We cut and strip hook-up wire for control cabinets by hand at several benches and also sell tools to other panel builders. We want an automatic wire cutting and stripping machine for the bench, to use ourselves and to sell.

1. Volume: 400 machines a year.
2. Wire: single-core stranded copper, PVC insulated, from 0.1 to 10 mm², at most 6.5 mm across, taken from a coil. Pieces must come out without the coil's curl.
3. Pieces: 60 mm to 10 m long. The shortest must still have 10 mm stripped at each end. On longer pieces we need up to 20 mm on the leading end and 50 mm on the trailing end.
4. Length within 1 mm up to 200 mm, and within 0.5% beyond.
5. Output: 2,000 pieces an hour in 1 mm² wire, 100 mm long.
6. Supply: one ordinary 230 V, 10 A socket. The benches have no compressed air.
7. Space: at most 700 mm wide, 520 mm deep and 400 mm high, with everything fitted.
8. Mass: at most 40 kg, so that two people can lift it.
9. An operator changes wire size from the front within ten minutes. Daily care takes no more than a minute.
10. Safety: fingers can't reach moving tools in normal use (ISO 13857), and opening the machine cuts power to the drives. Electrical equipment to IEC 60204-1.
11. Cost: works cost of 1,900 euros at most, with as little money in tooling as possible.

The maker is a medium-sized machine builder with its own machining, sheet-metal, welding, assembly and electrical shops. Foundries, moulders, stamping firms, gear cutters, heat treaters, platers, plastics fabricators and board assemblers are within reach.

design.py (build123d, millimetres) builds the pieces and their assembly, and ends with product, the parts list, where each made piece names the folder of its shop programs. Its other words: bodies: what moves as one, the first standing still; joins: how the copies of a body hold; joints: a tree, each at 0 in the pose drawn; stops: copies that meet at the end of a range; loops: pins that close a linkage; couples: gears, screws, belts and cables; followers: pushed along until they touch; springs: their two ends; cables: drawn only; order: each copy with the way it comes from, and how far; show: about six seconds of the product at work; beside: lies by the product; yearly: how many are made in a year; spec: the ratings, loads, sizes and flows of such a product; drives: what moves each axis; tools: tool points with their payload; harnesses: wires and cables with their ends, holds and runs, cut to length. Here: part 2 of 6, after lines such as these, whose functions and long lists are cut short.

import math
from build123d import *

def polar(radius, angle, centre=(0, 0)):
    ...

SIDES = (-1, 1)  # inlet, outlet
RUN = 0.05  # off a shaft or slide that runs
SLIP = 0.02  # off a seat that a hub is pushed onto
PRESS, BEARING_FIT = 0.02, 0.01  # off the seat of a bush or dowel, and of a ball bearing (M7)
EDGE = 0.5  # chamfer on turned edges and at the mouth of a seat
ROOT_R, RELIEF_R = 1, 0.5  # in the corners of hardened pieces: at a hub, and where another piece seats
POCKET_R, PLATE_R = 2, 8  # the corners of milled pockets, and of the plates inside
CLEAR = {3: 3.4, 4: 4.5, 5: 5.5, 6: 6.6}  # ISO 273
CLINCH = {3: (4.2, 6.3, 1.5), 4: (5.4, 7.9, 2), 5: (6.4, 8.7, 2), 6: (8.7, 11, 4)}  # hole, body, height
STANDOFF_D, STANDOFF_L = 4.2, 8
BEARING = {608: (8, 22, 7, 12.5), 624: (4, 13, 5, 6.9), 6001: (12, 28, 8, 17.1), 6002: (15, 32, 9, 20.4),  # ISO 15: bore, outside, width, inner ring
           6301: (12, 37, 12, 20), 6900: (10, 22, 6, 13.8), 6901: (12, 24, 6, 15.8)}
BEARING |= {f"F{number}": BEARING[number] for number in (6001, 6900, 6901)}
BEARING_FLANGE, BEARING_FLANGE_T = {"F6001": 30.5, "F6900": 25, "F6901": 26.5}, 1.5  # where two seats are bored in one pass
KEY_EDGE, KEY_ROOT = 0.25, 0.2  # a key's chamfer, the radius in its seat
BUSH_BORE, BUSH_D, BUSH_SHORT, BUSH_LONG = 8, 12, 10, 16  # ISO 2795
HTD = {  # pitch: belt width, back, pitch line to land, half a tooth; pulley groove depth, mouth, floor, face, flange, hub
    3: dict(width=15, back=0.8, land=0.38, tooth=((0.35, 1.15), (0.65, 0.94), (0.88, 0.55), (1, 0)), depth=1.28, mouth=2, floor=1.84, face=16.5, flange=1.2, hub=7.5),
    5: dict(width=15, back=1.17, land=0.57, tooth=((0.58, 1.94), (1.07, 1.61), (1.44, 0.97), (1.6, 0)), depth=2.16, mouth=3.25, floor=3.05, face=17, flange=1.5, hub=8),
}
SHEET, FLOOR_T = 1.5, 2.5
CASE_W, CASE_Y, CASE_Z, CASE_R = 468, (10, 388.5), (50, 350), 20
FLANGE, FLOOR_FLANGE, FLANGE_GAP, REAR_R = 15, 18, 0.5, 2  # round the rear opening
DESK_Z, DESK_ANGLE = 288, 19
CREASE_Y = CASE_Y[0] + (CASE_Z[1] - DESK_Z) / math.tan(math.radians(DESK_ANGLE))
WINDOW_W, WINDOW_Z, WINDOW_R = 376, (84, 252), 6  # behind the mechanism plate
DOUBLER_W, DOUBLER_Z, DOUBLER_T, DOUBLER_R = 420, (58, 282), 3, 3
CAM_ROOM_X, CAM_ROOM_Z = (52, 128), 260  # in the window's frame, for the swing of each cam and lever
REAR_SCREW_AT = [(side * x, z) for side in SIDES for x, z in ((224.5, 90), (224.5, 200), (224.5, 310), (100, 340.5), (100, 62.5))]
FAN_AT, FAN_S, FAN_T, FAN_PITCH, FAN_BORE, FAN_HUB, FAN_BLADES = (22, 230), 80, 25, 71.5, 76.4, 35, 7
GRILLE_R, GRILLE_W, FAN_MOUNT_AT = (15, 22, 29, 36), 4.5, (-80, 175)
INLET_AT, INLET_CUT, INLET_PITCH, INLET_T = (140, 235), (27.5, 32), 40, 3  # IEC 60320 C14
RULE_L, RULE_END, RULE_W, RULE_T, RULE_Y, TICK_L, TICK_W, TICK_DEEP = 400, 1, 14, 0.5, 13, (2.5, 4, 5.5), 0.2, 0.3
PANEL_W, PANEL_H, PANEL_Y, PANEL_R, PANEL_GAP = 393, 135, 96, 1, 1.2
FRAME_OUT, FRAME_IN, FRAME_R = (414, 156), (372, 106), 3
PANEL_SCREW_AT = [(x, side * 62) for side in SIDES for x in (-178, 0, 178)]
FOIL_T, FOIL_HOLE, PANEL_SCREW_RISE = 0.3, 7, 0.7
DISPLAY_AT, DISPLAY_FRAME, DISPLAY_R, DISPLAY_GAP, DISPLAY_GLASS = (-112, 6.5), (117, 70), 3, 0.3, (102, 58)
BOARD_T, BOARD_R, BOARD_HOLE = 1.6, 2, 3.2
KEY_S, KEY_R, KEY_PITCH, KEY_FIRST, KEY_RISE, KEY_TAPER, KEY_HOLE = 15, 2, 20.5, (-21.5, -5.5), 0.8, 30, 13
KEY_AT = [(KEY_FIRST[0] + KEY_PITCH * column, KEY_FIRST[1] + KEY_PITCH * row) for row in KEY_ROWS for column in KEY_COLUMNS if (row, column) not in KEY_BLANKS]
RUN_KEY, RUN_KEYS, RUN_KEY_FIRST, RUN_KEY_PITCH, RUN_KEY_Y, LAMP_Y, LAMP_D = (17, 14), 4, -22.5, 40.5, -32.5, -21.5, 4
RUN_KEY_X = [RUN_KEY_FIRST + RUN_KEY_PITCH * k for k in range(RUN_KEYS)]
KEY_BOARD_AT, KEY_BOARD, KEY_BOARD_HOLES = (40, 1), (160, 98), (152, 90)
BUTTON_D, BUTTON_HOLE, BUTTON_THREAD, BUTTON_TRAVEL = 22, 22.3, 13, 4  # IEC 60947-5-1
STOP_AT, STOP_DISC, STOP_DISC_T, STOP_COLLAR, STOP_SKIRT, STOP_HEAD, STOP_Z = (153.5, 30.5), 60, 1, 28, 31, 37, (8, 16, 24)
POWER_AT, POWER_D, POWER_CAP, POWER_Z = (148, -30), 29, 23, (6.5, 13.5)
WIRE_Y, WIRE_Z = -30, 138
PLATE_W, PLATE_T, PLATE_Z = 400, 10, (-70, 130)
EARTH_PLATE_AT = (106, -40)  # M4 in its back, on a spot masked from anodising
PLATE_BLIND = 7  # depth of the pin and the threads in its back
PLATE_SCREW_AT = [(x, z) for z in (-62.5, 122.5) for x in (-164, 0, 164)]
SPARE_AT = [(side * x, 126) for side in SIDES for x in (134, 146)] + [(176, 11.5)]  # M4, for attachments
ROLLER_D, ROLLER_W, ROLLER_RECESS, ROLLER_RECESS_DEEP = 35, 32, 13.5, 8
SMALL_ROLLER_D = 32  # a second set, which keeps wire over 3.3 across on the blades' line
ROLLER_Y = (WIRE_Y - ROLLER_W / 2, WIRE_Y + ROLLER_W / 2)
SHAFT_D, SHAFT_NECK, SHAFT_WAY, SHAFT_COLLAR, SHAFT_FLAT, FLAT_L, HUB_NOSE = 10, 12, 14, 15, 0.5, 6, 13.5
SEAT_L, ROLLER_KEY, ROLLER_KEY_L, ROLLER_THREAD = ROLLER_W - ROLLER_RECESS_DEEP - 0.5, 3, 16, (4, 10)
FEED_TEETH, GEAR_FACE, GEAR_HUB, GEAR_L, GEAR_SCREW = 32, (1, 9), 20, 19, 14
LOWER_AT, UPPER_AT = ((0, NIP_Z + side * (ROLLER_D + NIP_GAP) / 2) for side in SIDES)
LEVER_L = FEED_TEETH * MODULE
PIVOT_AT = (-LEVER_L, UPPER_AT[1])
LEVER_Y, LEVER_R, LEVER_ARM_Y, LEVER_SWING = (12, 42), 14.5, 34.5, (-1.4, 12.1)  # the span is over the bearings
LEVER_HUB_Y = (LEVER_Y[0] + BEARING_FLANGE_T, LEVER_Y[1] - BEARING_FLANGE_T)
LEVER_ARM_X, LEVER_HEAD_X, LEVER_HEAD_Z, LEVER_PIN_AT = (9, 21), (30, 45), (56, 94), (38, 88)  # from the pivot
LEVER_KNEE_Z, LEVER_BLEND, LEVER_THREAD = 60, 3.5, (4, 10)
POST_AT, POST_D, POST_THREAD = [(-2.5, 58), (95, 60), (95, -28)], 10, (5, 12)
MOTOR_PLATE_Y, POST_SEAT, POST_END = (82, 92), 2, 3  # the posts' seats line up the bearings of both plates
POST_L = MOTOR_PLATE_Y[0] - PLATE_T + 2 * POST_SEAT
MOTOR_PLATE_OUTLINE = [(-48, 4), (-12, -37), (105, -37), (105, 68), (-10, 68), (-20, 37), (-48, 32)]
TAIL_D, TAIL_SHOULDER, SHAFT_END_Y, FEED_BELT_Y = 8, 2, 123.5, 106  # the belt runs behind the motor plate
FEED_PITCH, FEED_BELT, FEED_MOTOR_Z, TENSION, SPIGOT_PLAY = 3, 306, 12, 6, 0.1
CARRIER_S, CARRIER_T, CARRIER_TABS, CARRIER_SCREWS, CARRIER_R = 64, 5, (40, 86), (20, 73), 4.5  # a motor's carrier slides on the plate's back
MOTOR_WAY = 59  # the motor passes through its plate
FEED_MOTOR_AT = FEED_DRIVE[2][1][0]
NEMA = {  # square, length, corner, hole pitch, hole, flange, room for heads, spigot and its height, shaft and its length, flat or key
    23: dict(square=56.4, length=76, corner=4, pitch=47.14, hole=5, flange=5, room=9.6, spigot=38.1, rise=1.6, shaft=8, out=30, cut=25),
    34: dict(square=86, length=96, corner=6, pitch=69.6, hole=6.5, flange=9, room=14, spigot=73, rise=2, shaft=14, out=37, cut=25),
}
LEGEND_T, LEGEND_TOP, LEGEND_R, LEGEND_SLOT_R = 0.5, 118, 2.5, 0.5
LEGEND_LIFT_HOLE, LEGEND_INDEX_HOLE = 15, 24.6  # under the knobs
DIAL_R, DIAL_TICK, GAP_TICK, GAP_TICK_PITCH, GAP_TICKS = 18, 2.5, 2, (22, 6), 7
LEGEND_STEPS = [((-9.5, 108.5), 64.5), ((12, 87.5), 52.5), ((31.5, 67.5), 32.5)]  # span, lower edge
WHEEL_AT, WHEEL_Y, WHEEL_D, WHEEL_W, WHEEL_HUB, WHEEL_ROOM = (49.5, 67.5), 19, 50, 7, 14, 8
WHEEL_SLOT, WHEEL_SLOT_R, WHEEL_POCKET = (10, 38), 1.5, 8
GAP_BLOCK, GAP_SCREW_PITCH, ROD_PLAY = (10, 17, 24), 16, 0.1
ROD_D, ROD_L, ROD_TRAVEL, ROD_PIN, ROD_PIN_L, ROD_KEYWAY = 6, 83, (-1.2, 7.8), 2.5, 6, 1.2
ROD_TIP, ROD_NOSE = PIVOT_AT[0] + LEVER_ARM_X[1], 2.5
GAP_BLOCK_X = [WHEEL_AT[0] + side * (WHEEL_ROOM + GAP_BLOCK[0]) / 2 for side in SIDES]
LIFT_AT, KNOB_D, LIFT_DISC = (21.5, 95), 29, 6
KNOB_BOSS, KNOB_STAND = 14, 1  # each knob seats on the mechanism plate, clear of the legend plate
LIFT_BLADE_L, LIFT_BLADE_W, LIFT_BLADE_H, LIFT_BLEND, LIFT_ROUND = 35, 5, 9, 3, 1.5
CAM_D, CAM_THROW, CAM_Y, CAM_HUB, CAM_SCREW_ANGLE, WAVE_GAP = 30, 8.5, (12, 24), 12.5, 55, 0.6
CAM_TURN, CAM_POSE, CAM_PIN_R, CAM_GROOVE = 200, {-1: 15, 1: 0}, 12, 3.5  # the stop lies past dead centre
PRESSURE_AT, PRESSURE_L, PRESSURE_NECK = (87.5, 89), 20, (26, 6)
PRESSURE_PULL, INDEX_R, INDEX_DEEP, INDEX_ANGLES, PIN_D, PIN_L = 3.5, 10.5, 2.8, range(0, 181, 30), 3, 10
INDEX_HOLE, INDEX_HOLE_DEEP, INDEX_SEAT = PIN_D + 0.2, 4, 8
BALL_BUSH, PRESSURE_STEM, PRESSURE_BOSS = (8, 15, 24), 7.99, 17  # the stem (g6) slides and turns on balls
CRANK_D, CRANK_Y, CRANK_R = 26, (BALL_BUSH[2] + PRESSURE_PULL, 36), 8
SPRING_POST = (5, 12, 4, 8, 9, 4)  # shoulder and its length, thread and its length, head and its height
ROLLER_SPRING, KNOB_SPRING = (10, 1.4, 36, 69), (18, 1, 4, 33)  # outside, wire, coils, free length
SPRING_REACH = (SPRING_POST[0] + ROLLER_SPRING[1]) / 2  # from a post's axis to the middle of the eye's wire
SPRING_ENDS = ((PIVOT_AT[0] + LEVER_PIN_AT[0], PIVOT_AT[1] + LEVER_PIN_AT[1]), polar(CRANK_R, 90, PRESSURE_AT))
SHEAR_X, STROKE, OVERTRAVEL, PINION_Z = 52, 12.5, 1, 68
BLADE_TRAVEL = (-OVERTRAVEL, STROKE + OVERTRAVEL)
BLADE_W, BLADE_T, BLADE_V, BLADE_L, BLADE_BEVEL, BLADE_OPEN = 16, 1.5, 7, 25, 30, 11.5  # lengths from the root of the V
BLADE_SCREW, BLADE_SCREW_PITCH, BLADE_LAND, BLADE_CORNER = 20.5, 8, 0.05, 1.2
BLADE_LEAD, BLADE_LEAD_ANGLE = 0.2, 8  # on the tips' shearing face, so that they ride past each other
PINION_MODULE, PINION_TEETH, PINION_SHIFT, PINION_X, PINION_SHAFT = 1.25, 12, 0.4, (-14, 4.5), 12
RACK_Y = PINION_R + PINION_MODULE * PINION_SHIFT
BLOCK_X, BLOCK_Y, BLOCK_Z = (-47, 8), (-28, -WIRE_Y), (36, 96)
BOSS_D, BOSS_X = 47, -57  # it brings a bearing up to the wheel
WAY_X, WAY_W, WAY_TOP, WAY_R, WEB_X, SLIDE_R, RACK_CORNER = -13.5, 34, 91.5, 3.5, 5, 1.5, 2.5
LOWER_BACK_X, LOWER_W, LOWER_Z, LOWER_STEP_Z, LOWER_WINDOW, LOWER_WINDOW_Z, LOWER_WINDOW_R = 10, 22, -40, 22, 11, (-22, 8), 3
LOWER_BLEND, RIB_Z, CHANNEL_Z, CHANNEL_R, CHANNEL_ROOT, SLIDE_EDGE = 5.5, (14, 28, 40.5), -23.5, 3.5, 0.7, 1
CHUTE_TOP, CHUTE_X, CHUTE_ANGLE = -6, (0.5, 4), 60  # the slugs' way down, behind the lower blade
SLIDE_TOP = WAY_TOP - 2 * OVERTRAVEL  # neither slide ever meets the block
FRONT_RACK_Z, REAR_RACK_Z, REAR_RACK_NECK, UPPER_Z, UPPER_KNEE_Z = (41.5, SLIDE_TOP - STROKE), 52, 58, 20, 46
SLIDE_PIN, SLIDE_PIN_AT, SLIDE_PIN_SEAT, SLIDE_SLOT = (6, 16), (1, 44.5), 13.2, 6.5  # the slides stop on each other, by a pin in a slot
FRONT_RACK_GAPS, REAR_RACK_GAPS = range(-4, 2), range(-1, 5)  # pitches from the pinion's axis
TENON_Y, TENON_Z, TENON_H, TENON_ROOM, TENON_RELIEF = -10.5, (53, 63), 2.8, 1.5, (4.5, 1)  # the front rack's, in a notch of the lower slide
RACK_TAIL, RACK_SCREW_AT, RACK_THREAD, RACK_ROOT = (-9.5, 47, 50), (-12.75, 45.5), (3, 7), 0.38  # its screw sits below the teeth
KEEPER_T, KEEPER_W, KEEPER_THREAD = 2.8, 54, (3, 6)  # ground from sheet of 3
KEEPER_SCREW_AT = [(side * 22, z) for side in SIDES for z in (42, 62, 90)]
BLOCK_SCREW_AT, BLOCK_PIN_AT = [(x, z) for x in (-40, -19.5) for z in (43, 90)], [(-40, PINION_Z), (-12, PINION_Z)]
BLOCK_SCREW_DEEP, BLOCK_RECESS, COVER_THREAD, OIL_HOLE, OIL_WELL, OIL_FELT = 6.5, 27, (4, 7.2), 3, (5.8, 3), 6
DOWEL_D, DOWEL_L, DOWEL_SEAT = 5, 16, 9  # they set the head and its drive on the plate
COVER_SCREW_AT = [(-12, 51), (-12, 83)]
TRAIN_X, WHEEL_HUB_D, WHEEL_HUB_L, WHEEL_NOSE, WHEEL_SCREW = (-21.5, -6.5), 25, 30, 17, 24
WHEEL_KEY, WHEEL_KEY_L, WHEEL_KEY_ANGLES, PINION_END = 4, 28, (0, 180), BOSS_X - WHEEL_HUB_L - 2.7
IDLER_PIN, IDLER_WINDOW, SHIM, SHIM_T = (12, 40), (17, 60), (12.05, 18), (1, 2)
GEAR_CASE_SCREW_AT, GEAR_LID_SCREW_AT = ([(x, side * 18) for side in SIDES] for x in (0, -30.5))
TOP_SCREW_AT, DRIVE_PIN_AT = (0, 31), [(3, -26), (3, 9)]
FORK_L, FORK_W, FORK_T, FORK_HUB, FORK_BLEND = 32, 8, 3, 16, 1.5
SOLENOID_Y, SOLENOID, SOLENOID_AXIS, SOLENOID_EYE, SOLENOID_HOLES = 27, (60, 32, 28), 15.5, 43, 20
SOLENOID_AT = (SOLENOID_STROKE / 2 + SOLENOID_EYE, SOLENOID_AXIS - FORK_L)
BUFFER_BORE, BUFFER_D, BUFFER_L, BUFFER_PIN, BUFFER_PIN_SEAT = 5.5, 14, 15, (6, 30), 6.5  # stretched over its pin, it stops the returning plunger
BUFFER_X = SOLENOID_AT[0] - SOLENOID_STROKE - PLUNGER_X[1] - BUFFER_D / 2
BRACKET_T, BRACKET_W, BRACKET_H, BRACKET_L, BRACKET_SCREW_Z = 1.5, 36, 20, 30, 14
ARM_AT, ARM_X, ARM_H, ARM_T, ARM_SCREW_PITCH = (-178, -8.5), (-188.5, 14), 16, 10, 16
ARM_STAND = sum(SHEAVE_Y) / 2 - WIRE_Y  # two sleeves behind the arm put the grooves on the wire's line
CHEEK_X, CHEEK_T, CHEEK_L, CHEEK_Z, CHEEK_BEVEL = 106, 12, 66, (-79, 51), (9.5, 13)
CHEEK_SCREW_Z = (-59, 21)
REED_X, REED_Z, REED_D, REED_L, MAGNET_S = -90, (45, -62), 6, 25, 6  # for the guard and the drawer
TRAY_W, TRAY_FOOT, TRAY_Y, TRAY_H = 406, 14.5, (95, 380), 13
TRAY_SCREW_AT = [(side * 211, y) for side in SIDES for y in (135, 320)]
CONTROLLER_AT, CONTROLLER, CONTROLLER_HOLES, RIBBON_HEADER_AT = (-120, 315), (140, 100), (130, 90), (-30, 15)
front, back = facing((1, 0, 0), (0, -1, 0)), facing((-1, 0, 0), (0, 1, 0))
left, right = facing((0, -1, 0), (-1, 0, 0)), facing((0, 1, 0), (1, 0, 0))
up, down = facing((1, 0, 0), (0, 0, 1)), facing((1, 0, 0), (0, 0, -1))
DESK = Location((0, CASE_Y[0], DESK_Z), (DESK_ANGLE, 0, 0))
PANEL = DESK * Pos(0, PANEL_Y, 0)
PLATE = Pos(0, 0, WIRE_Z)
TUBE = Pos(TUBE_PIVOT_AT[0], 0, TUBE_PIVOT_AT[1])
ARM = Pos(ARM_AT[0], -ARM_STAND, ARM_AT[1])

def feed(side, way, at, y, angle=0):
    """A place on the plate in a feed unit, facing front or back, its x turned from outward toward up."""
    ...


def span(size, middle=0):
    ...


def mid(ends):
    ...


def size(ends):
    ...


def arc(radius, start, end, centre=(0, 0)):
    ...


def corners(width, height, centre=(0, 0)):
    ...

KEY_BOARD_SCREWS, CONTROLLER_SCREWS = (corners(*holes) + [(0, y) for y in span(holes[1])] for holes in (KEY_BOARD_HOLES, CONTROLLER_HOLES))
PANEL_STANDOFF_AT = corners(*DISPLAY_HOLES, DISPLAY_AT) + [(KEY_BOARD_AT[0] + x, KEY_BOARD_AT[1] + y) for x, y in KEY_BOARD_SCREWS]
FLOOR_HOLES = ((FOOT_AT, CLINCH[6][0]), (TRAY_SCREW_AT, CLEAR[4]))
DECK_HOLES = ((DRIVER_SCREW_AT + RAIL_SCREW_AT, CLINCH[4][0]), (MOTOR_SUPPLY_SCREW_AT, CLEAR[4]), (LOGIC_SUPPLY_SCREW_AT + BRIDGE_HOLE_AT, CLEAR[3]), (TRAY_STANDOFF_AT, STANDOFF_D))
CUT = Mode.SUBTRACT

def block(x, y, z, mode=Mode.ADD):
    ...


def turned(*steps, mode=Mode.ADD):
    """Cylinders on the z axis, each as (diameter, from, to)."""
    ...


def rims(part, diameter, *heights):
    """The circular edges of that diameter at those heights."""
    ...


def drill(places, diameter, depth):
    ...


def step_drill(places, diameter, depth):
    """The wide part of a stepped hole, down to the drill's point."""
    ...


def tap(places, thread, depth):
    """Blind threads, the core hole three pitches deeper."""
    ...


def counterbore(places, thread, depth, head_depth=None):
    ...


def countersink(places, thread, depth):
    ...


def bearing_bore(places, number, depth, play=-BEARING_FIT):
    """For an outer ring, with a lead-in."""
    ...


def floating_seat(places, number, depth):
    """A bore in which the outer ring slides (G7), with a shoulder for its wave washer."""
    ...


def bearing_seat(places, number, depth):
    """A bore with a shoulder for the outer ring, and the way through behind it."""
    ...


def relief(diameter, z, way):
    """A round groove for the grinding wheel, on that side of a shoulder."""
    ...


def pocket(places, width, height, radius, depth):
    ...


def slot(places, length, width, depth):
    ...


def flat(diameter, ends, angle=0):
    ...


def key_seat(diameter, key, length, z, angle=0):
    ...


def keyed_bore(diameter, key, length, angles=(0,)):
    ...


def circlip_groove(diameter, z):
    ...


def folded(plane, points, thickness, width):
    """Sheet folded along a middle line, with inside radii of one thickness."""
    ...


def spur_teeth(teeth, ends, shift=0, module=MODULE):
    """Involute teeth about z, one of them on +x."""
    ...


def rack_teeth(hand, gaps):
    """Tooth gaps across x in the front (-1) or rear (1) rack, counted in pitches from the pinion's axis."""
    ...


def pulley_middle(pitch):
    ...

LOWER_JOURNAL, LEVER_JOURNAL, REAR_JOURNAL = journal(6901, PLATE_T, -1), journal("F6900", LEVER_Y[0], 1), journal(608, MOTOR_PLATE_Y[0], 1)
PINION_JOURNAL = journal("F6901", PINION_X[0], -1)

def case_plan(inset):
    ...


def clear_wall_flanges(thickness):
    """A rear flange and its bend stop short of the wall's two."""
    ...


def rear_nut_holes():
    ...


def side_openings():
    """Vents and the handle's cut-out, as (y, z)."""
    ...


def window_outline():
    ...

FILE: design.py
def make_case_wall():
    """One sheet for both sides and the front."""
    with BuildPart() as wall:
        with BuildSketch(Plane.XY.offset(CASE_Z[0])):
            add(case_plan(0))
            add(case_plan(SHEET), mode=CUT)
            with Locations((0, CASE_Y[1])):
                Rectangle(CASE_W - 2 * FLANGE, 4 * SHEET, mode=CUT)
        extrude(amount=size(CASE_Z))
        split(bisect_by=Plane(DESK), keep=Keep.BOTTOM)
        extrude(Plane.YZ * side_openings(), amount=CASE_W / 2, both=True, mode=CUT)
        extrude(front(0, CASE_Y[0], 0) * window_outline(), amount=-SHEET, mode=CUT)
        drill([PLATE * front(x, CASE_Y[0], z) for x, z in PLATE_SCREW_AT], CLEAR[5], SHEET)
        rear_nut_holes()
    return wall.part


def make_window_frame():
    """Spot-welded behind the wall's window: it takes the mechanism's weight, and the nuts for its screws."""
    with BuildPart() as frame:
        with BuildSketch() as outline:
            with Locations((0, mid(DOUBLER_Z))):
                RectangleRounded(DOUBLER_W, size(DOUBLER_Z), DOUBLER_R)
            add(window_outline(), mode=CUT)
            with Locations(*[(side * mid(CAM_ROOM_X), WINDOW_Z[1]) for side in SIDES]):
                Rectangle(size(CAM_ROOM_X), 2 * (CAM_ROOM_Z - WINDOW_Z[1]), mode=CUT)
            fillet(outline.vertices(Select.LAST), DOUBLER_R)
            with Locations(*[(x, WIRE_Z + z) for x, z in PLATE_SCREW_AT]):
                Circle(CLINCH[5][0] / 2, mode=CUT)
        extrude(amount=DOUBLER_T)
    return frame.part


def make_case_top():
    """Desk and roof, welded flush into the wall."""
    slant = math.radians(DESK_ANGLE)
    start, inside = SHEET / math.cos(slant), CASE_W - 2 * SHEET
    toe, roof, rear = (DESK * Pos(0, start, -SHEET / 2)).position, CASE_Z[1] - SHEET / 2, CASE_Y[1] - SHEET / 2
    with BuildPart() as top:
        folded(Plane.YZ, [(toe.Y, toe.Z), (CREASE_Y + SHEET / 2 * math.tan(slant / 2), roof), (rear, roof), (rear, CASE_Z[1] - FLANGE)], SHEET, inside)
        clear_wall_flanges(SHEET)
        with BuildSketch(DESK):
            Rectangle(CASE_W, 4 * CASE_R)
            with Locations((0, start + 2 * CASE_R)):
                RectangleRounded(inside, 4 * CASE_R, (CASE_R - SHEET) / math.cos(slant), mode=CUT)
        extrude(amount=2 * SHEET, both=True, mode=CUT)
        pocket([PANEL], PANEL_W + 2 * PANEL_GAP, PANEL_H + 2 * PANEL_GAP, PANEL_R, SHEET)
        rear_nut_holes()
    return top.part


def make_case_floor():
    level, rear = CASE_Z[0] + FLOOR_T / 2, CASE_Y[1] - FLOOR_T / 2
    with BuildPart() as floor:
        folded(Plane.YZ, [(CASE_Y[0] + SHEET, level), (rear, level), (rear, CASE_Z[0] + FLOOR_FLANGE)], FLOOR_T, CASE_W - 2 * SHEET)
        fillet(floor.edges().filter_by(Axis.Z).group_by(Axis.Y)[0], CASE_R - SHEET)
        clear_wall_flanges(FLOOR_T)
        for places, diameter in FLOOR_HOLES:
            drill([down(x, y, CASE_Z[0]) for x, y in places], diameter, FLOOR_T)
        rear_nut_holes()
    return floor.part


def make_panel_frame():
    """The ledge under the desk that the control panel lies on."""
    with BuildPart() as frame:
        with BuildSketch():
            RectangleRounded(*FRAME_OUT, FRAME_R)
            RectangleRounded(*FRAME_IN, FRAME_R, mode=CUT)
            with Locations(*PANEL_SCREW_AT):
                Circle(CLINCH[3][0] / 2, mode=CUT)
        extrude(amount=SHEET)
    return frame.part


def make_rear_panel():
    with BuildPart() as panel:
        with BuildSketch():
            with Locations((0, mid(CASE_Z))):
                RectangleRounded(CASE_W - 2 * SHEET, size(CASE_Z) - 2 * SHEET, REAR_R)
            with Locations(*REAR_SCREW_AT, *[(x, INLET_AT[1]) for x in span(INLET_PITCH, INLET_AT[0])]):
                Circle(CLEAR[3] / 2, mode=CUT)
            with Locations(*corners(FAN_PITCH, FAN_PITCH, FAN_AT)):
                Circle(CLEAR[4] / 2, mode=CUT)
            for radius in GRILLE_R:
                web = math.degrees(GRILLE_W / radius)
                for quarter in range(0, 360, 90):
                    SlotArc(arc(radius, quarter + web, quarter + 90 - web, FAN_AT), GRILLE_W, mode=CUT)
            with Locations(INLET_AT):
                RectangleRounded(*INLET_CUT, REAR_R, mode=CUT)
        extrude(amount=SHEET)
    return panel.part


def make_electrics_tray():
    """A hat section, its deck at z = 0."""
    web, foot = (TRAY_W - SHEET) / 2, SHEET / 2 - TRAY_H
    half = [(web, -SHEET / 2), (web, foot), (TRAY_W / 2 + TRAY_FOOT, foot)]
    with BuildPart() as tray:
        folded(Plane.XZ.offset(-mid(TRAY_Y)), [(-x, z) for x, z in half[::-1]] + half, SHEET, size(TRAY_Y))
        for places, diameter in (*DECK_HOLES, (TRAY_SCREW_AT, CLINCH[4][0])):
            drill([up(x, y, 0) for x, y in places], diameter, TRAY_H)
    return tray.part


def circuit_board(outline, holes):
    with BuildPart() as board:
        with BuildSketch():
            RectangleRounded(*outline, BOARD_R)
            with Locations(*holes):
                Circle(BOARD_HOLE / 2, mode=CUT)
        extrude(amount=BOARD_T)
    return board.part


def make_controller_board():
    return circuit_board(CONTROLLER, CONTROLLER_SCREWS)


# ---- Control desk

def make_key_board():
    return circuit_board(KEY_BOARD, KEY_BOARD_SCREWS)


def panel_outline():
    with BuildSketch() as outline:
        RectangleRounded(PANEL_W, PANEL_H, PANEL_R)
        with Locations(*PANEL_SCREW_AT):
            Circle(CLEAR[3] / 2, mode=CUT)
        with Locations(STOP_AT, POWER_AT):
            Circle(BUTTON_HOLE / 2, mode=CUT)
        with Locations(DISPLAY_AT):
            RectangleRounded(DISPLAY_FRAME[0] + 2 * DISPLAY_GAP, DISPLAY_FRAME[1] + 2 * DISPLAY_GAP, DISPLAY_R, mode=CUT)
        with Locations(*[(x, LAMP_Y) for x in RUN_KEY_X]):
            Circle(LAMP_D / 2, mode=CUT)
    return outline.sketch


def make_control_panel():
    with BuildPart() as panel:
        with BuildSketch():
            add(panel_outline())
            with Locations(*KEY_AT, *[(x, RUN_KEY_Y) for x in RUN_KEY_X]):  # for the switches' stems
                Circle(KEY_HOLE / 2, mode=CUT)
            with Locations(*PANEL_STANDOFF_AT):
                Circle(STANDOFF_D / 2, mode=CUT)
        extrude(amount=SHEET)
        countersink([up(x, y, SHEET + PANEL_SCREW_RISE) for x, y in PANEL_SCREW_AT], 3, 2 * SHEET)
    return panel.part


def key_pillows(level, mode):
    """On the foil's back (level 0) or on its face."""
    inset = FOIL_T - level
    with BuildSketch(Plane.XY.offset(level)) as keys:
        with Locations(*KEY_AT):
            RectangleRounded(KEY_S - inset, KEY_S - inset, KEY_R)
        with Locations(*[(x, RUN_KEY_Y) for x in RUN_KEY_X]):
            RectangleRounded(RUN_KEY[0] - inset, RUN_KEY[1] - inset, KEY_R)
    extrude(keys.sketch, amount=KEY_RISE, taper=KEY_TAPER, mode=mode)


def make_panel_foil():
    """The overlay, with a pillow embossed over each switch."""
    with BuildPart() as foil:
        extrude(panel_outline(), amount=FOIL_T)
        drill([up(x, y, FOIL_T) for x, y in PANEL_SCREW_AT], FOIL_HOLE, FOIL_T)
        key_pillows(FOIL_T, Mode.ADD)
        key_pillows(0, CUT)
    return foil.part


def make_rule():
    """Millimetres along the front edge, eighths of an inch along the back."""
    ticks = []
    for edge, pitch, whole in ((-1, 1, 10), (1, 25.4 / 8, 8)):
        for k in range(int(RULE_L / pitch) + 1):
            length = TICK_L[(k % whole == 0) + (2 * k % whole == 0)]
            ticks.append(Face.make_rect(TICK_W, length, Plane((k * pitch - RULE_L / 2, edge * (RULE_W - RULE_END - length) / 2, RULE_T))))
    with BuildPart() as rule:
        block(span(RULE_L + 2 * RULE_END), span(RULE_W), (0, RULE_T))
        extrude(Sketch(ticks), amount=-TICK_DEEP, mode=CUT, clean=False)
    return rule.part


# ---- Mechanism plate

def make_mechanism_plate():
    with BuildPart() as plate:
        block(span(PLATE_W), (0, PLATE_T), PLATE_Z)
        counterbore([front(x, 0, z) for x, z in PLATE_SCREW_AT], 5, PLATE_T)
        drill([front(x, 0, z) for x, z in SPARE_AT + [EARTH_PLATE_AT] + [(side * CHEEK_X, z) for side in SIDES for z in CHEEK_SCREW_Z]], 4, PLATE_T)
        drill([ARM * front(x, ARM_STAND, 0) for x in span(ARM_SCREW_PITCH)], 5, PLATE_T)
        drill([front(REED_X, 0, z) for z in REED_Z], REED_D, PLATE_T)
        for side in SIDES:  # feed units
            counterbore([feed(side, front, at, 0) for at in POST_AT], 5, PLATE_T)
            drill([feed(side, back, at, PLATE_T) for at in POST_AT], POST_D, POST_SEAT)
            bearing_seat([feed(side, back, LOWER_AT, PLATE_T)], 6901, PLATE_T)
            bearing_seat([feed(side, back, PIVOT_AT, PLATE_T)], 6900, BEARING[6900][2] + 1)
            for at, diameter in ((LIFT_AT, BUSH_D - PRESS), (PRESSURE_AT, BALL_BUSH[1] - BEARING_FIT)):
                drill([feed(side, front, at, 0)], diameter, PLATE_T)
            drill([feed(side, front, polar(INDEX_R, angle, PRESSURE_AT), 0) for angle in INDEX_ANGLES], INDEX_HOLE, INDEX_HOLE_DEEP)
            pocket([feed(side, front, WHEEL_AT, 0)], *WHEEL_SLOT, WHEEL_SLOT_R, PLATE_T)
            pocket([feed(side, back, WHEEL_AT, PLATE_T)], WHEEL_SLOT[0], WHEEL_D, POCKET_R, WHEEL_POCKET)
            drill([feed(side, front, (x, z), 0) for x in GAP_BLOCK_X for z in span(GAP_SCREW_PITCH, WHEEL_AT[1])], 3, PLATE_T)
            # the upper shaft's way, and the groove for the cam's stop pin
            for at, radius, angles, width, depth in ((PIVOT_AT, LEVER_L, LEVER_SWING, SHAFT_WAY, PLATE_T), (LIFT_AT, CAM_PIN_R, (0, CAM_TURN), PIN_D + 2 * RUN, CAM_GROOVE)):
                with BuildSketch(feed(side, back, at, PLATE_T, mid(angles))):
                    SlotArc(arc(radius, *span(size(angles))), width)
                extrude(amount=-depth, mode=CUT)
        # cutter head and drive
        drill([front(SHEAR_X + x, 0, z) for x, z in BLOCK_SCREW_AT], 5, PLATE_T)
        dowels = [(SHEAR_X + x, z) for x, z in BLOCK_PIN_AT] + [(x, PINION_Z + z) for x, z in DRIVE_PIN_AT]
        drill([front(x, 0, z) for x, z in dowels], DOWEL_D + SLIP, PLATE_T)
        pocket([front(mid(TRAIN_X), 0, PINION_Z)], *IDLER_WINDOW, POCKET_R, PLATE_T)
        counterbore([front(TOP_SCREW_AT[0], 0, PINION_Z + TOP_SCREW_AT[1])], 5, PLATE_T)
        drill([front(x, 0, PINION_Z + z) for x, z in GEAR_CASE_SCREW_AT + GEAR_LID_SCREW_AT], CLEAR[5], PLATE_T)
        # guide tube
        drill([TUBE * front(0, 0, 0)], BUSH_D - PRESS, PLATE_T)
        drill([TUBE * back(BUFFER_X, PLATE_T, -FORK_L)], BUFFER_PIN[0] - PRESS, PLATE_BLIND)
        tap([TUBE * back(x, PLATE_T, SOLENOID_AT[1] + BRACKET_SCREW_Z) for x in span(SOLENOID_HOLES, SOLENOID_AT[0])], 3, PLATE_BLIND)
    return plate.part


def make_outlet_legend_plate():
    with BuildPart() as legend:
        with BuildSketch() as outline:
            for across, lower in LEGEND_STEPS:
                with Locations((mid(across), mid((lower, LEGEND_TOP)))):
                    Rectangle(size(across), LEGEND_TOP - lower)
            fillet(outline.vertices(), LEGEND_R)
            with Locations(LIFT_AT):
                Circle(LEGEND_LIFT_HOLE / 2, mode=CUT)
            with Locations(PRESSURE_AT):
                Circle(LEGEND_INDEX_HOLE / 2, mode=CUT)
            with Locations(WHEEL_AT):
                RectangleRounded(*WHEEL_SLOT, LEGEND_SLOT_R, mode=CUT)
        extrude(amount=LEGEND_T)
        with BuildSketch(Plane.XY.offset(LEGEND_T)):  # scales of pressure and gap
            with Locations(*[up(*polar(DIAL_R, angle, PRESSURE_AT), 0, angle) for angle in INDEX_ANGLES]):
                Rectangle(DIAL_TICK, TICK_W)
            with Locations(WHEEL_AT):
                with GridLocations(*GAP_TICK_PITCH, 2, GAP_TICKS):
                    Rectangle(GAP_TICK, TICK_W)
        extrude(amount=-TICK_DEEP, mode=CUT)
    return legend.part


def mirrored(part):
    with BuildPart() as other:
        mirror(part, about=Plane.YZ)
    return other.part


def make_inlet_legend_plate():
    return mirrored(make_outlet_legend_plate())


# ---- Feed units. A shaft's z is the machine's y.

def make_feed_roller(diameter=ROLLER_D):
    """Finely knurled and hardened."""
    with BuildPart() as roller:
        turned((diameter, 0, ROLLER_W))
        chamfer(rims(roller, diameter, 0, ROLLER_W), EDGE)
        drill([up(0, 0, ROLLER_W)], ROLLER_RECESS, ROLLER_RECESS_DEEP)
        chamfer(rims(roller, ROLLER_RECESS, ROLLER_W), EDGE)
        fillet(rims(roller, ROLLER_RECESS, ROLLER_W - ROLLER_RECESS_DEEP), RELIEF_R)
        keyed_bore(SHAFT_D, ROLLER_KEY, ROLLER_W)  # DIN 6885
    return roller.part


def make_small_feed_roller():
    return make_feed_roller(SMALL_ROLLER_D)


def roller_end(shaft):
    """The keyed seat for a roller, tapped for its end screw."""
    tip = ROLLER_Y[1] - SEAT_L
    turned((SHAFT_D - SLIP, tip, ROLLER_Y[1]))
    chamfer(rims(shaft, SHAFT_D - SLIP, tip), EDGE)
    key_seat(SHAFT_D, ROLLER_KEY, ROLLER_KEY_L, tip + SEAT_L / 2)
    tap([down(0, 0, tip)], *ROLLER_THREAD)


def pulley_end(shaft):
    """The rear journal, and the seat behind it with its flat."""
    turned(REAR_JOURNAL, (TAIL_D - SLIP, MOTOR_PLATE_Y[0], SHAFT_END_Y))
    chamfer(rims(shaft, TAIL_D - SLIP, SHAFT_END_Y), EDGE)
    flat(TAIL_D, span(FLAT_L, FEED_BELT_Y + pulley_middle(FEED_PITCH) - HTD[FEED_PITCH]["hub"] / 2))


def make_lower_shaft():
    with BuildPart() as shaft:
        turned((SHAFT_NECK - SLIP, ROLLER_Y[1], MOTOR_PLATE_Y[0]), LOWER_JOURNAL, (SHAFT_COLLAR, PLATE_T, MOTOR_PLATE_Y[0] - TAIL_SHOULDER))
        roller_end(shaft)
        pulley_end(shaft)
    return shaft.part


def make_upper_shaft():
    with BuildPart() as shaft:
        turned((SHAFT_NECK, ROLLER_Y[1], LEVER_Y[0]), (SHAFT_D - SLIP, LEVER_Y[0], LEVER_Y[1] + GEAR_L), LEVER_JOURNAL)
        chamfer(rims(shaft, SHAFT_D - SLIP, LEVER_Y[1] + GEAR_L), EDGE)
        roller_end(shaft)
        flat(SHAFT_D, span(FLAT_L, LEVER_Y[1] + GEAR_SCREW))
    return shaft.part


def make_pivot_shaft():
    """Carries the lever and passes the drive on to the upper roller."""
    tip = PLATE_T - BEARING[6900][2]
    with BuildPart() as shaft:
        turned((SHAFT_D - SLIP, tip, MOTOR_PLATE_Y[0]), (HUB_NOSE, PLATE_T, LEVER_Y[0]), LEVER_JOURNAL)
        chamfer(rims(shaft, SHAFT_D - SLIP, tip), EDGE)
        flat(SHAFT_D, span(FLAT_L, LEVER_Y[1] + GEAR_SCREW))
        pulley_end(shaft)
    return shaft.part


def make_feed_gear():
    with BuildPart() as gear:
        spur_teeth(FEED_TEETH, GEAR_FACE)
        turned((HUB_NOSE, 0, GEAR_FACE[0]), (GEAR_HUB, GEAR_FACE[1], GEAR_L))
        fillet(rims(gear, GEAR_HUB, GEAR_FACE[1]), ROOT_R)
        fillet(rims(gear, HUB_NOSE, GEAR_FACE[0]), RELIEF_R)
        chamfer(rims(gear, GEAR_HUB, GEAR_L), EDGE)
        turned((SHAFT_D, 0, GEAR_L), mode=CUT)
        drill([right(GEAR_HUB / 2, 0, GEAR_SCREW)], 4, GEAR_HUB / 2)
    return gear.part


def make_outlet_lever():
    """A bell crank on the pivot shaft: the gap rod bears on its arm, the cam on its head."""
    face = front(0, LEVER_HUB_Y[0], 0)
    with BuildPart() as lever:
        with BuildSketch(face):
            with Locations((LEVER_L / 2, 0)):
                SlotCenterToCenter(LEVER_L, 2 * LEVER_R)
        extrude(amount=-size(LEVER_HUB_Y))
        with BuildSketch(face) as arm:
            with Locations((LEVER_L / 2, 0)):
                Rectangle(LEVER_L, 2 * LEVER_R)
            Polygon((LEVER_ARM_X[0], 0), (LEVER_ARM_X[1], 0), (LEVER_ARM_X[1], LEVER_HEAD_Z[0]), (LEVER_HEAD_X[1], LEVER_HEAD_Z[0]),
                    (LEVER_HEAD_X[1], LEVER_HEAD_Z[1]), (LEVER_HEAD_X[0], LEVER_HEAD_Z[1]), (LEVER_ARM_X[0], LEVER_KNEE_Z), align=None)
            fillet([v for v in arm.vertices() if v.Y > LEVER_R + 1 or 0 < v.X < LEVER_L], LEVER_BLEND)
        extrude(amount=LEVER_HUB_Y[0] - LEVER_ARM_Y)
        bearing_bore([way(x, y, 0) for x in (0, LEVER_L) for way, y in zip((front, back), LEVER_HUB_Y)], "F6900", size(LEVER_HUB_Y))
        tap([back(LEVER_PIN_AT[0], LEVER_ARM_Y, LEVER_PIN_AT[1])], *LEVER_THREAD)
    return lever.part


def make_inlet_lever():
    return mirrored(make_outlet_lever())


def make_post():
    with BuildPart() as post:
        turned((POST_D - SLIP, 0, POST_L), (POST_D, POST_END, POST_L - POST_END))
        chamfer(rims(post, POST_D - SLIP, 0, POST_L), EDGE)
        tap([down(0, 0, 0), up(0, 0, POST_L)], *POST_THREAD)
    return post.part


def make_outlet_motor_plate():
    """Forked round the motor, which comes out backward with its leads."""
    thickness = size(MOTOR_PLATE_Y)
    with BuildPart() as plate:
        with BuildSketch() as outline:
            Polygon(*MOTOR_PLATE_OUTLINE, align=None)
            fillet(outline.vertices(), PLATE_R)
            with Locations((FEED_MOTOR_AT[0] - (MOTOR_WAY + TENSION) / 2, FEED_MOTOR_Z)):
                RectangleRounded(2 * MOTOR_WAY, MOTOR_WAY, PLATE_R, align=(Align.MIN, Align.CENTER), mode=CUT)
        extrude(amount=thickness)
        floating_seat([up(*at, thickness) for at in (LOWER_AT, PIVOT_AT)], 608, thickness)
        for diameter, depth in ((CLEAR[5], thickness), (POST_D, POST_SEAT)):
            drill([up(*at, thickness) for at in POST_AT], diameter, depth)
        drill([up(*at, thickness) for at in corners(*CARRIER_SCREWS, FEED_MOTOR_AT)], 5, thickness)
    return plate.part


def make_motor_carrier():
    """A NEMA 23 face. Its slots, which tension the belt, lie above and below the belt's path."""
    with BuildPart() as carrier:
        with BuildSketch() as outline:
            Rectangle(CARRIER_S, CARRIER_S)
            Rectangle(*CARRIER_TABS)
            fillet(outline.vertices(), CARRIER_R)
        extrude(amount=CARRIER_T)
        drill([up(0, 0, CARRIER_T)], NEMA[23]["spigot"] + SPIGOT_PLAY, CARRIER_T)
        countersink([up(*at, CARRIER_T) for at in corners(NEMA[23]["pitch"], NEMA[23]["pitch"])], 5, CARRIER_T)
        slot([up(*at, CARRIER_T) for at in corners(*CARRIER_SCREWS)], CLEAR[5] + TENSION, CLEAR[5], CARRIER_T)
    return carrier.part


def make_inlet_motor_plate():
    return mirrored(make_outlet_motor_plate())


def make_gap_wheel():
    """A knurled M6 nut, captive between the gap blocks."""
    with BuildPart() as wheel:
        turned((WHEEL_D, *span(WHEEL_W)), (WHEEL_HUB, *span(WHEEL_ROOM - 2 * RUN)))
        chamfer(rims(wheel, WHEEL_D, *span(WHEEL_W)), EDGE)
        turned((ROD_D, *span(WHEEL_ROOM)), mode=CUT)
    return wheel.part

def make_gap_block():
    with BuildPart() as guide:
        block(span(GAP_BLOCK[0]), span(GAP_BLOCK[2]), (0, GAP_BLOCK[1]))
        drill([right(GAP_BLOCK[0] / 2, 0, WHEEL_Y - PLATE_T)], ROD_D + ROD_PLAY, GAP_BLOCK[0])
        drill([up(0, y, GAP_BLOCK[1]) for y in span(GAP_SCREW_PITCH)], CLEAR[3], GAP_BLOCK[1])
        drill([up(0, 0, GAP_BLOCK[1])], ROD_PIN - PRESS, ROD_PIN_L)
    return guide.part


def make_gap_rod():
    """M6; a pin in its keyway keeps it from turning and ends its travel."""
    with BuildPart() as rod:
        turned((ROD_D, 0, ROD_L))
        fillet(rims(rod, ROD_D, 0), ROD_NOSE)
        chamfer(rims(rod, ROD_D, ROD_L), EDGE)
        slot([right(ROD_D / 2, 0, GAP_BLOCK_X[0] - ROD_TIP + mid(ROD_TRAVEL), 90)], size(ROD_TRAVEL) + ROD_PIN + RUN, ROD_PIN + RUN, ROD_KEYWAY)
    return rod.part


def make_lift_knob():
    """Its blade points along x, and its stem runs down z through the plate."""
    face = KNOB_STAND + LIFT_DISC
    with BuildPart() as knob:
        turned((KNOB_D, KNOB_STAND, face + LIFT_BLADE_H))
        with BuildSketch(Plane.YZ):
            with Locations(*[(side * (KNOB_D + LIFT_BLADE_W) / 2, face + LIFT_BLADE_H) for side in SIDES]):
                RectangleRounded(KNOB_D, 2 * LIFT_BLADE_H, LIFT_BLEND)
        extrude(amount=KNOB_D, both=True, mode=CUT)
        block((0, LIFT_BLADE_L - KNOB_D / 2), span(LIFT_BLADE_W), (face, face + LIFT_BLADE_H))
        fillet(knob.edges().filter_by(Axis.X).group_by(Axis.Z)[-1], LIFT_ROUND)
        turned((KNOB_BOSS, 0, KNOB_STAND), (BUSH_BORE - RUN, -CAM_Y[1], 0))
        chamfer(rims(knob, BUSH_BORE - RUN, -CAM_Y[1]), EDGE)
        flat(BUSH_BORE, span(FLAT_L, -mid(CAM_Y)), 90)
    return knob.part


def make_lift_cam():
    with BuildPart() as cam:
        with Locations((CAM_THROW, 0, 0)):
            turned((CAM_D, 0, size(CAM_Y)))
        turned((CAM_HUB, PLATE_T + WAVE_GAP - CAM_Y[0], 0))
        turned((BUSH_BORE, -CAM_Y[0], size(CAM_Y)), mode=CUT)
        drill([down(CAM_PIN_R, 0, 0)], PIN_D - PRESS, size(CAM_Y))
        drill([Rot(0, 0, side * CAM_SCREW_ANGLE) * right(CAM_D, 0, size(CAM_Y) / 2) for side in SIDES], 4, CAM_D)
    return cam.part


def make_pressure_knob():
    """Knurled. It is pulled, turned, and let back with its pin in one of seven holes."""
    end = -CRANK_Y[1] - KNOB_STAND
    with BuildPart() as knob:
        turned((KNOB_D, PRESSURE_NECK[1], PRESSURE_L), (PRESSURE_NECK[0], 0, PRESSURE_NECK[1]), (PRESSURE_BOSS, -KNOB_STAND, 0), (PRESSURE_STEM, end, 0))
        chamfer(rims(knob, KNOB_D, PRESSURE_L), 2 * EDGE)
        chamfer(rims(knob, PRESSURE_STEM, end), EDGE)
        relief(PRESSURE_STEM, -KNOB_STAND, -1)
        drill([down(INDEX_R, 0, 0)], PIN_D - PRESS, INDEX_SEAT)
        flat(BUSH_BORE, span(FLAT_L, end + size(CRANK_Y) / 2), 180)
    return knob.part


def make_pressure_crank():
    """It meets the bush when the knob is pulled."""
    with BuildPart() as crank:
        turned((CRANK_D, 0, size(CRANK_Y)))
        chamfer(rims(crank, CRANK_D, 0, size(CRANK_Y)), EDGE)
        turned((BUSH_BORE, 0, size(CRANK_Y)), mode=CUT)
        drill([down(CRANK_R, 0, 0)], SPRING_POST[2], size(CRANK_Y))
        drill([left(-CRANK_D / 2, 0, size(CRANK_Y) / 2)], 4, CRANK_D / 2)
    return crank.part


def make_ring(bore, outside, length):
    """A washer, shim, bush or spacer."""
    with BuildPart() as ring:
        turned((outside, 0, length))
        turned((bore, 0, length), mode=CUT)
    return ring.part


def coil(outside, wire, length):
    """A coil spring, by the room that its turns and eyes take."""
    return make_ring(outside - 2 * wire, outside, length)


def make_roller_spring():
    """Pulls between two posts that pass through its eyes."""
    outside, wire, *_ = ROLLER_SPRING
    length = math.dist(*SPRING_ENDS) + 2 * SPRING_REACH
    with BuildPart() as spring:
        add(coil(outside, wire, length))
        drill([back(0, outside / 2, z) for z in (SPRING_REACH, length - SPRING_REACH)], SPRING_POST[0], outside)
    return spring.part


def make_knob_spring():
    """Presses the index pin home."""
    return coil(*KNOB_SPRING[:2], CRANK_Y[0] - PLATE_T)


# ---- Cutter head

def make_cutter_block():
    """Bearings for the pinion, and the way for both slides. A felt in its closed top feeds them oil."""
    flange = PINION_X[0] - BEARING_FLANGE_T
    with BuildPart() as body:
        block(BLOCK_X, BLOCK_Y, BLOCK_Z)
        with Locations(right(0, 0, PINION_Z)):
            turned((BOSS_D, BOSS_X, BLOCK_X[0]))
        pocket([right(BLOCK_X[1], 0, 0)], WAY_W, 2 * WAY_TOP, WAY_R, BLOCK_X[1] - WAY_X)
        drill([right(WAY_X, 0, PINION_Z)], BLOCK_RECESS, WAY_X - flange)
        bearing_bore([right(flange, 0, PINION_Z)], "F6901", size(BLOCK_X))
        bearing_bore([left(BOSS_X, 0, PINION_Z)], 6301, BEARING[6301][2])
        counterbore([front(x, BLOCK_Y[0], z) for x, z in BLOCK_SCREW_AT], 5, size(BLOCK_Y), BLOCK_SCREW_DEEP)
        drill([back(x, BLOCK_Y[1], z) for x, z in BLOCK_PIN_AT], DOWEL_D - PRESS, DOWEL_SEAT)
        tap([front(x, BLOCK_Y[0], z) for x, z in COVER_SCREW_AT], *COVER_THREAD)
        tap([right(BLOCK_X[1], y, z) for y, z in KEEPER_SCREW_AT], *KEEPER_THREAD)
        step_drill([up(0, 0, BLOCK_Z[1])], *OIL_WELL)
        drill([up(0, 0, BLOCK_Z[1])], OIL_HOLE, BLOCK_Z[1] - WAY_TOP)
    return body.part


def make_keeper():
    with BuildPart() as keeper:
        block(span(KEEPER_W), BLOCK_Z, (0, KEEPER_T))
        countersink([up(y, z, KEEPER_T) for y, z in KEEPER_SCREW_AT], 3, KEEPER_T)
    return keeper.part


def chamfer_rack_ends(slide):
    """The top corners clear the way's round ones."""
    chamfer([e for e in slide.edges().filter_by(Axis.X).group_by(Axis.Z)[-1] if abs(e.center().Y) > WAY_W / 2 - 1], RACK_CORNER)


def upper_slide_room():
    """The channel for the upper slide's foot; it opens behind for the rear rack, and above for the front rack."""
    wall, top = BLADE_W / 2, BLOCK_Z[1]
    with BuildPart() as room:
        with BuildSketch(Plane.YZ.offset(-BLADE_T)) as outline:
            Polygon((-wall, CHANNEL_Z), (wall, CHANNEL_Z), (wall, LOWER_STEP_Z), (WAY_W, LOWER_STEP_Z), (WAY_W, top), (-WAY_W, top),
                    (-WAY_W, RIB_Z[2]), (-wall, RIB_Z[2]), align=None)
            fillet([v for v in outline.vertices() if v.Y > 0], ROOT_R)
            fillet(outline.vertices().group_by(Axis.Y)[0], CHANNEL_R)
        extrude(amount=BLADE_T + WEB_X)
        fillet(room.faces().sort_by(Axis.X)[-1].edges(), CHANNEL_ROOT)
    return room.part


def slug_chute():
    """Open to the back and below, over a steep ramp that leaves a bridge for the blade's screws."""
    slope, behind, below = math.tan(math.radians(CHUTE_ANGLE)), LOWER_BACK_X + 1, LOWER_Z - 1
    head, foot = ((x, CHANNEL_Z - (x - CHUTE_X[0]) * slope) for x in (-BLADE_T - 1, CHUTE_X[1]))
    with BuildPart() as chute:
        with BuildSketch(Plane.XZ):
            Polygon(head, foot, (foot[0], below), (behind, below), (behind, head[1]), align=None)
        extrude(amount=BLADE_W / 2, both=True)
        fillet([e for e in chute.edges().filter_by(Plane.XZ) if e.bounding_box().max.X < LOWER_BACK_X], RELIEF_R)
    return chute.part


def make_lower_slide():
    """A channel that hangs past the wire, with a window for it and a chute for the slugs, and carries the lower blade. The front rib widens under its rack."""
    heel, half, edge, top = -BLADE_OPEN - BLADE_L, LOWER_W / 2, (WAY_W - RUN) / 2, FRONT_RACK_Z[1]
    with BuildPart() as slide:
        with BuildSketch(Plane.YZ.offset(-BLADE_T)) as outline:
            Polygon((-half, LOWER_Z), (half, LOWER_Z), (half, BLOCK_Z[0]), (edge, BLOCK_Z[0]), (edge, top), (-edge, top),
                    (-edge, RIB_Z[1]), (-half, RIB_Z[0]), align=None)
            fillet([v for v in outline.vertices() if v.Y > 0 and abs(v.X) < edge - 1], LOWER_BLEND)
        extrude(amount=BLADE_T + LOWER_BACK_X)
        chamfer_rack_ends(slide)
        with BuildSketch(Plane.XZ):  # the keeper's side
            with Locations((BLOCK_X[1] - RUN, LOWER_STEP_Z)):
                RectangleRounded(LOWER_BACK_X, top, CHANNEL_ROOT, align=Align.MIN)
        extrude(amount=edge, both=True, mode=CUT)
        add(upper_slide_room(), mode=CUT)
        pocket([left(-BLADE_T, 0, heel / 2)], BLADE_W, -heel, SLIDE_R, BLADE_T)  # the blade's seat
        pocket([right(LOWER_BACK_X, 0, mid(LOWER_WINDOW_Z))], LOWER_WINDOW, size(LOWER_WINDOW_Z), LOWER_WINDOW_R, LOWER_BACK_X - WEB_X)
        pocket([right(LOWER_BACK_X, 0, mid((CHANNEL_Z, CHUTE_TOP)))], BLADE_W, CHUTE_TOP - CHANNEL_Z, CHANNEL_R, LOWER_BACK_X)
        add(slug_chute(), mode=CUT)
        drill([left(0, y, -BLADE_OPEN - BLADE_SCREW) for y in span(BLADE_SCREW_PITCH)], 3, LOWER_BACK_X)
        pocket([right(BLOCK_X[1], -edge, mid(TENON_Z))], 2 * (edge + TENON_Y + TENON_ROOM), size(TENON_Z), SLIDE_R, BLOCK_X[1] - WEB_X)
        countersink([right(BLOCK_X[1] - RUN, *RACK_SCREW_AT)], 3, BLOCK_X[1] - WEB_X)
        slot([right(LOWER_BACK_X, SLIDE_PIN_AT[0], SLIDE_PIN_AT[1] - STROKE, 90)], 2 * size(BLADE_TRAVEL) + SLIDE_PIN[0], SLIDE_SLOT, LOWER_BACK_X - WEB_X)
    return slide.part


def front_rack_blank():
    spine, tips, root = (RUN - WAY_W) / 2, PINION_MODULE - RACK_Y, WEB_X - TENON_RELIEF[1]
    with BuildPart() as rack:
        with BuildSketch(Plane.YZ.offset(WAY_X)) as outline:
            Polygon((spine, FRONT_RACK_Z[0]), (RACK_TAIL[0], FRONT_RACK_Z[0]), RACK_TAIL[:2], (tips, RACK_TAIL[2]),
                    (tips, FRONT_RACK_Z[1]), (spine, FRONT_RACK_Z[1]), align=None)
            fillet(outline.vertices().sort_by_distance((*RACK_TAIL[:2], 0))[0], LOWER_BLEND)
        extrude(amount=WEB_X - WAY_X)
        chamfer_rack_ends(rack)
        with BuildSketch(Plane.XZ):  # a relief round the tenon, for the grinding wheel
            with Locations((root, mid(TENON_Z))):
                RectangleRounded(TENON_H, size(TENON_Z) + 2 * TENON_RELIEF[0], RELIEF_R, align=(Align.MIN, Align.CENTER))
        extrude(amount=WAY_W, both=True, mode=CUT)
        block((root, WEB_X + TENON_H), (spine, TENON_Y), span(size(TENON_Z) - SLIP, mid(TENON_Z)))
        foot = rack.edges().filter_by_position(Axis.X, root - SLIP, root + SLIP).filter_by_position(Axis.Z, *TENON_Z)
        fillet(foot.filter_by_position(Axis.Y, spine + EDGE, tips - EDGE), RELIEF_R)
        tap([right(WEB_X, *RACK_SCREW_AT)], *RACK_THREAD)
    return rack.part


def make_front_rack():
    """Solid behind its teeth; a tenon on its side drives the lower slide."""
    with BuildPart() as rack:
        add(front_rack_blank())
        rack_teeth(-1, FRONT_RACK_GAPS)
    return rack.part


def upper_slide_blank():
    foot, spine, tips, neck = (BLADE_W - RUN) / 2, (WAY_W - RUN) / 2, RACK_Y - PINION_MODULE, REAR_RACK_NECK
    with BuildPart() as slide:
        with BuildSketch(Plane.YZ.offset(WAY_X)) as outline:
            Polygon((-foot, UPPER_Z), (foot, UPPER_Z), (foot, REAR_RACK_Z), (spine, REAR_RACK_Z), (spine, SLIDE_TOP), (tips, SLIDE_TOP),
                    (tips, neck), (-foot, UPPER_KNEE_Z), align=None)
            fillet([outline.vertices().sort_by_distance(corner)[0] for corner in ((foot, REAR_RACK_Z, 0), (tips, neck, 0))], WAY_R)
        extrude(amount=WEB_X - RUN - WAY_X)
        chamfer_rack_ends(slide)
        chamfer(slide.faces().sort_by(Axis.X)[-1].edges(), SLIDE_EDGE)
        block((WAY_X, BLADE_T), span(BLADE_W), (UPPER_Z, BLADE_OPEN + BLADE_L), CUT)
        drill([left(BLADE_T, y, BLADE_OPEN + BLADE_SCREW) for y in span(BLADE_SCREW_PITCH)], 3, WEB_X)
        drill([right(WEB_X, *SLIDE_PIN_AT)], SLIDE_PIN[0] + RUN, SLIDE_PIN_SEAT)
    return slide.part


def make_upper_slide():
    """The rear rack, with a foot for the upper blade."""
    with BuildPart() as slide:
        add(upper_slide_blank())
        rack_teeth(1, REAR_RACK_GAPS)
    return slide.part


def bevelled_blade():
    """A 90 degree V that opens toward +y from its root, bevelled away from the shearing face z = 0."""
    run_out = math.sqrt(2) * (BLADE_T - BLADE_LAND) / math.tan(math.radians(BLADE_BEVEL))
    with BuildPart() as blade:
        block(span(BLADE_W - RUN), (-BLADE_L, BLADE_V), (0, BLADE_T))
        chamfer(blade.edges().filter_by(Axis.Z).group_by(Axis.Y)[0], BLADE_CORNER)
        drill([up(x, -BLADE_SCREW, BLADE_T) for x in span(BLADE_SCREW_PITCH)], CLEAR[3], BLADE_T)
        for level, way in ((0, Vector(0, 0, BLADE_T)), (BLADE_LAND, Vector(0, -run_out, BLADE_T - BLADE_LAND))):
            with BuildSketch(Plane.XY.offset(level)):
                Polygon((0, 0), (BLADE_W, BLADE_W), (-BLADE_W, BLADE_W), align=None)
            extrude(amount=way.length, dir=way.normalized(), mode=CUT)
    return blade.part


def make_blade():
    with BuildPart() as blade:
        add(bevelled_blade())
        split(bisect_by=Plane(Location((0, BLADE_V, BLADE_LEAD), (BLADE_LEAD_ANGLE, 0, 0))))
    return blade.part


def make_pinion_shaft():
    """Its z is the head's x."""
    wheel = (BOSS_X - WHEEL_HUB_L, BOSS_X)
    with BuildPart() as shaft:
        turned((PINION_SHAFT - SLIP, PINION_END, PINION_X[0]), PINION_JOURNAL)
        chamfer(rims(shaft, PINION_SHAFT - SLIP, PINION_END), EDGE)
        relief(PINION_SHAFT, PINION_X[0], -1)
        spur_teeth(PINION_TEETH, PINION_X, PINION_SHIFT, PINION_MODULE)
        circlip_groove(PINION_SHAFT, wheel[0])
        for angle in WHEEL_KEY_ANGLES:
            key_seat(PINION_SHAFT, WHEEL_KEY, WHEEL_KEY_L, mid(wheel), angle)
            fillet(shaft.edges(Select.LAST).group_by(lambda edge: round(abs(edge.center().X), 3))[0], KEY_ROOT)
    return shaft.part
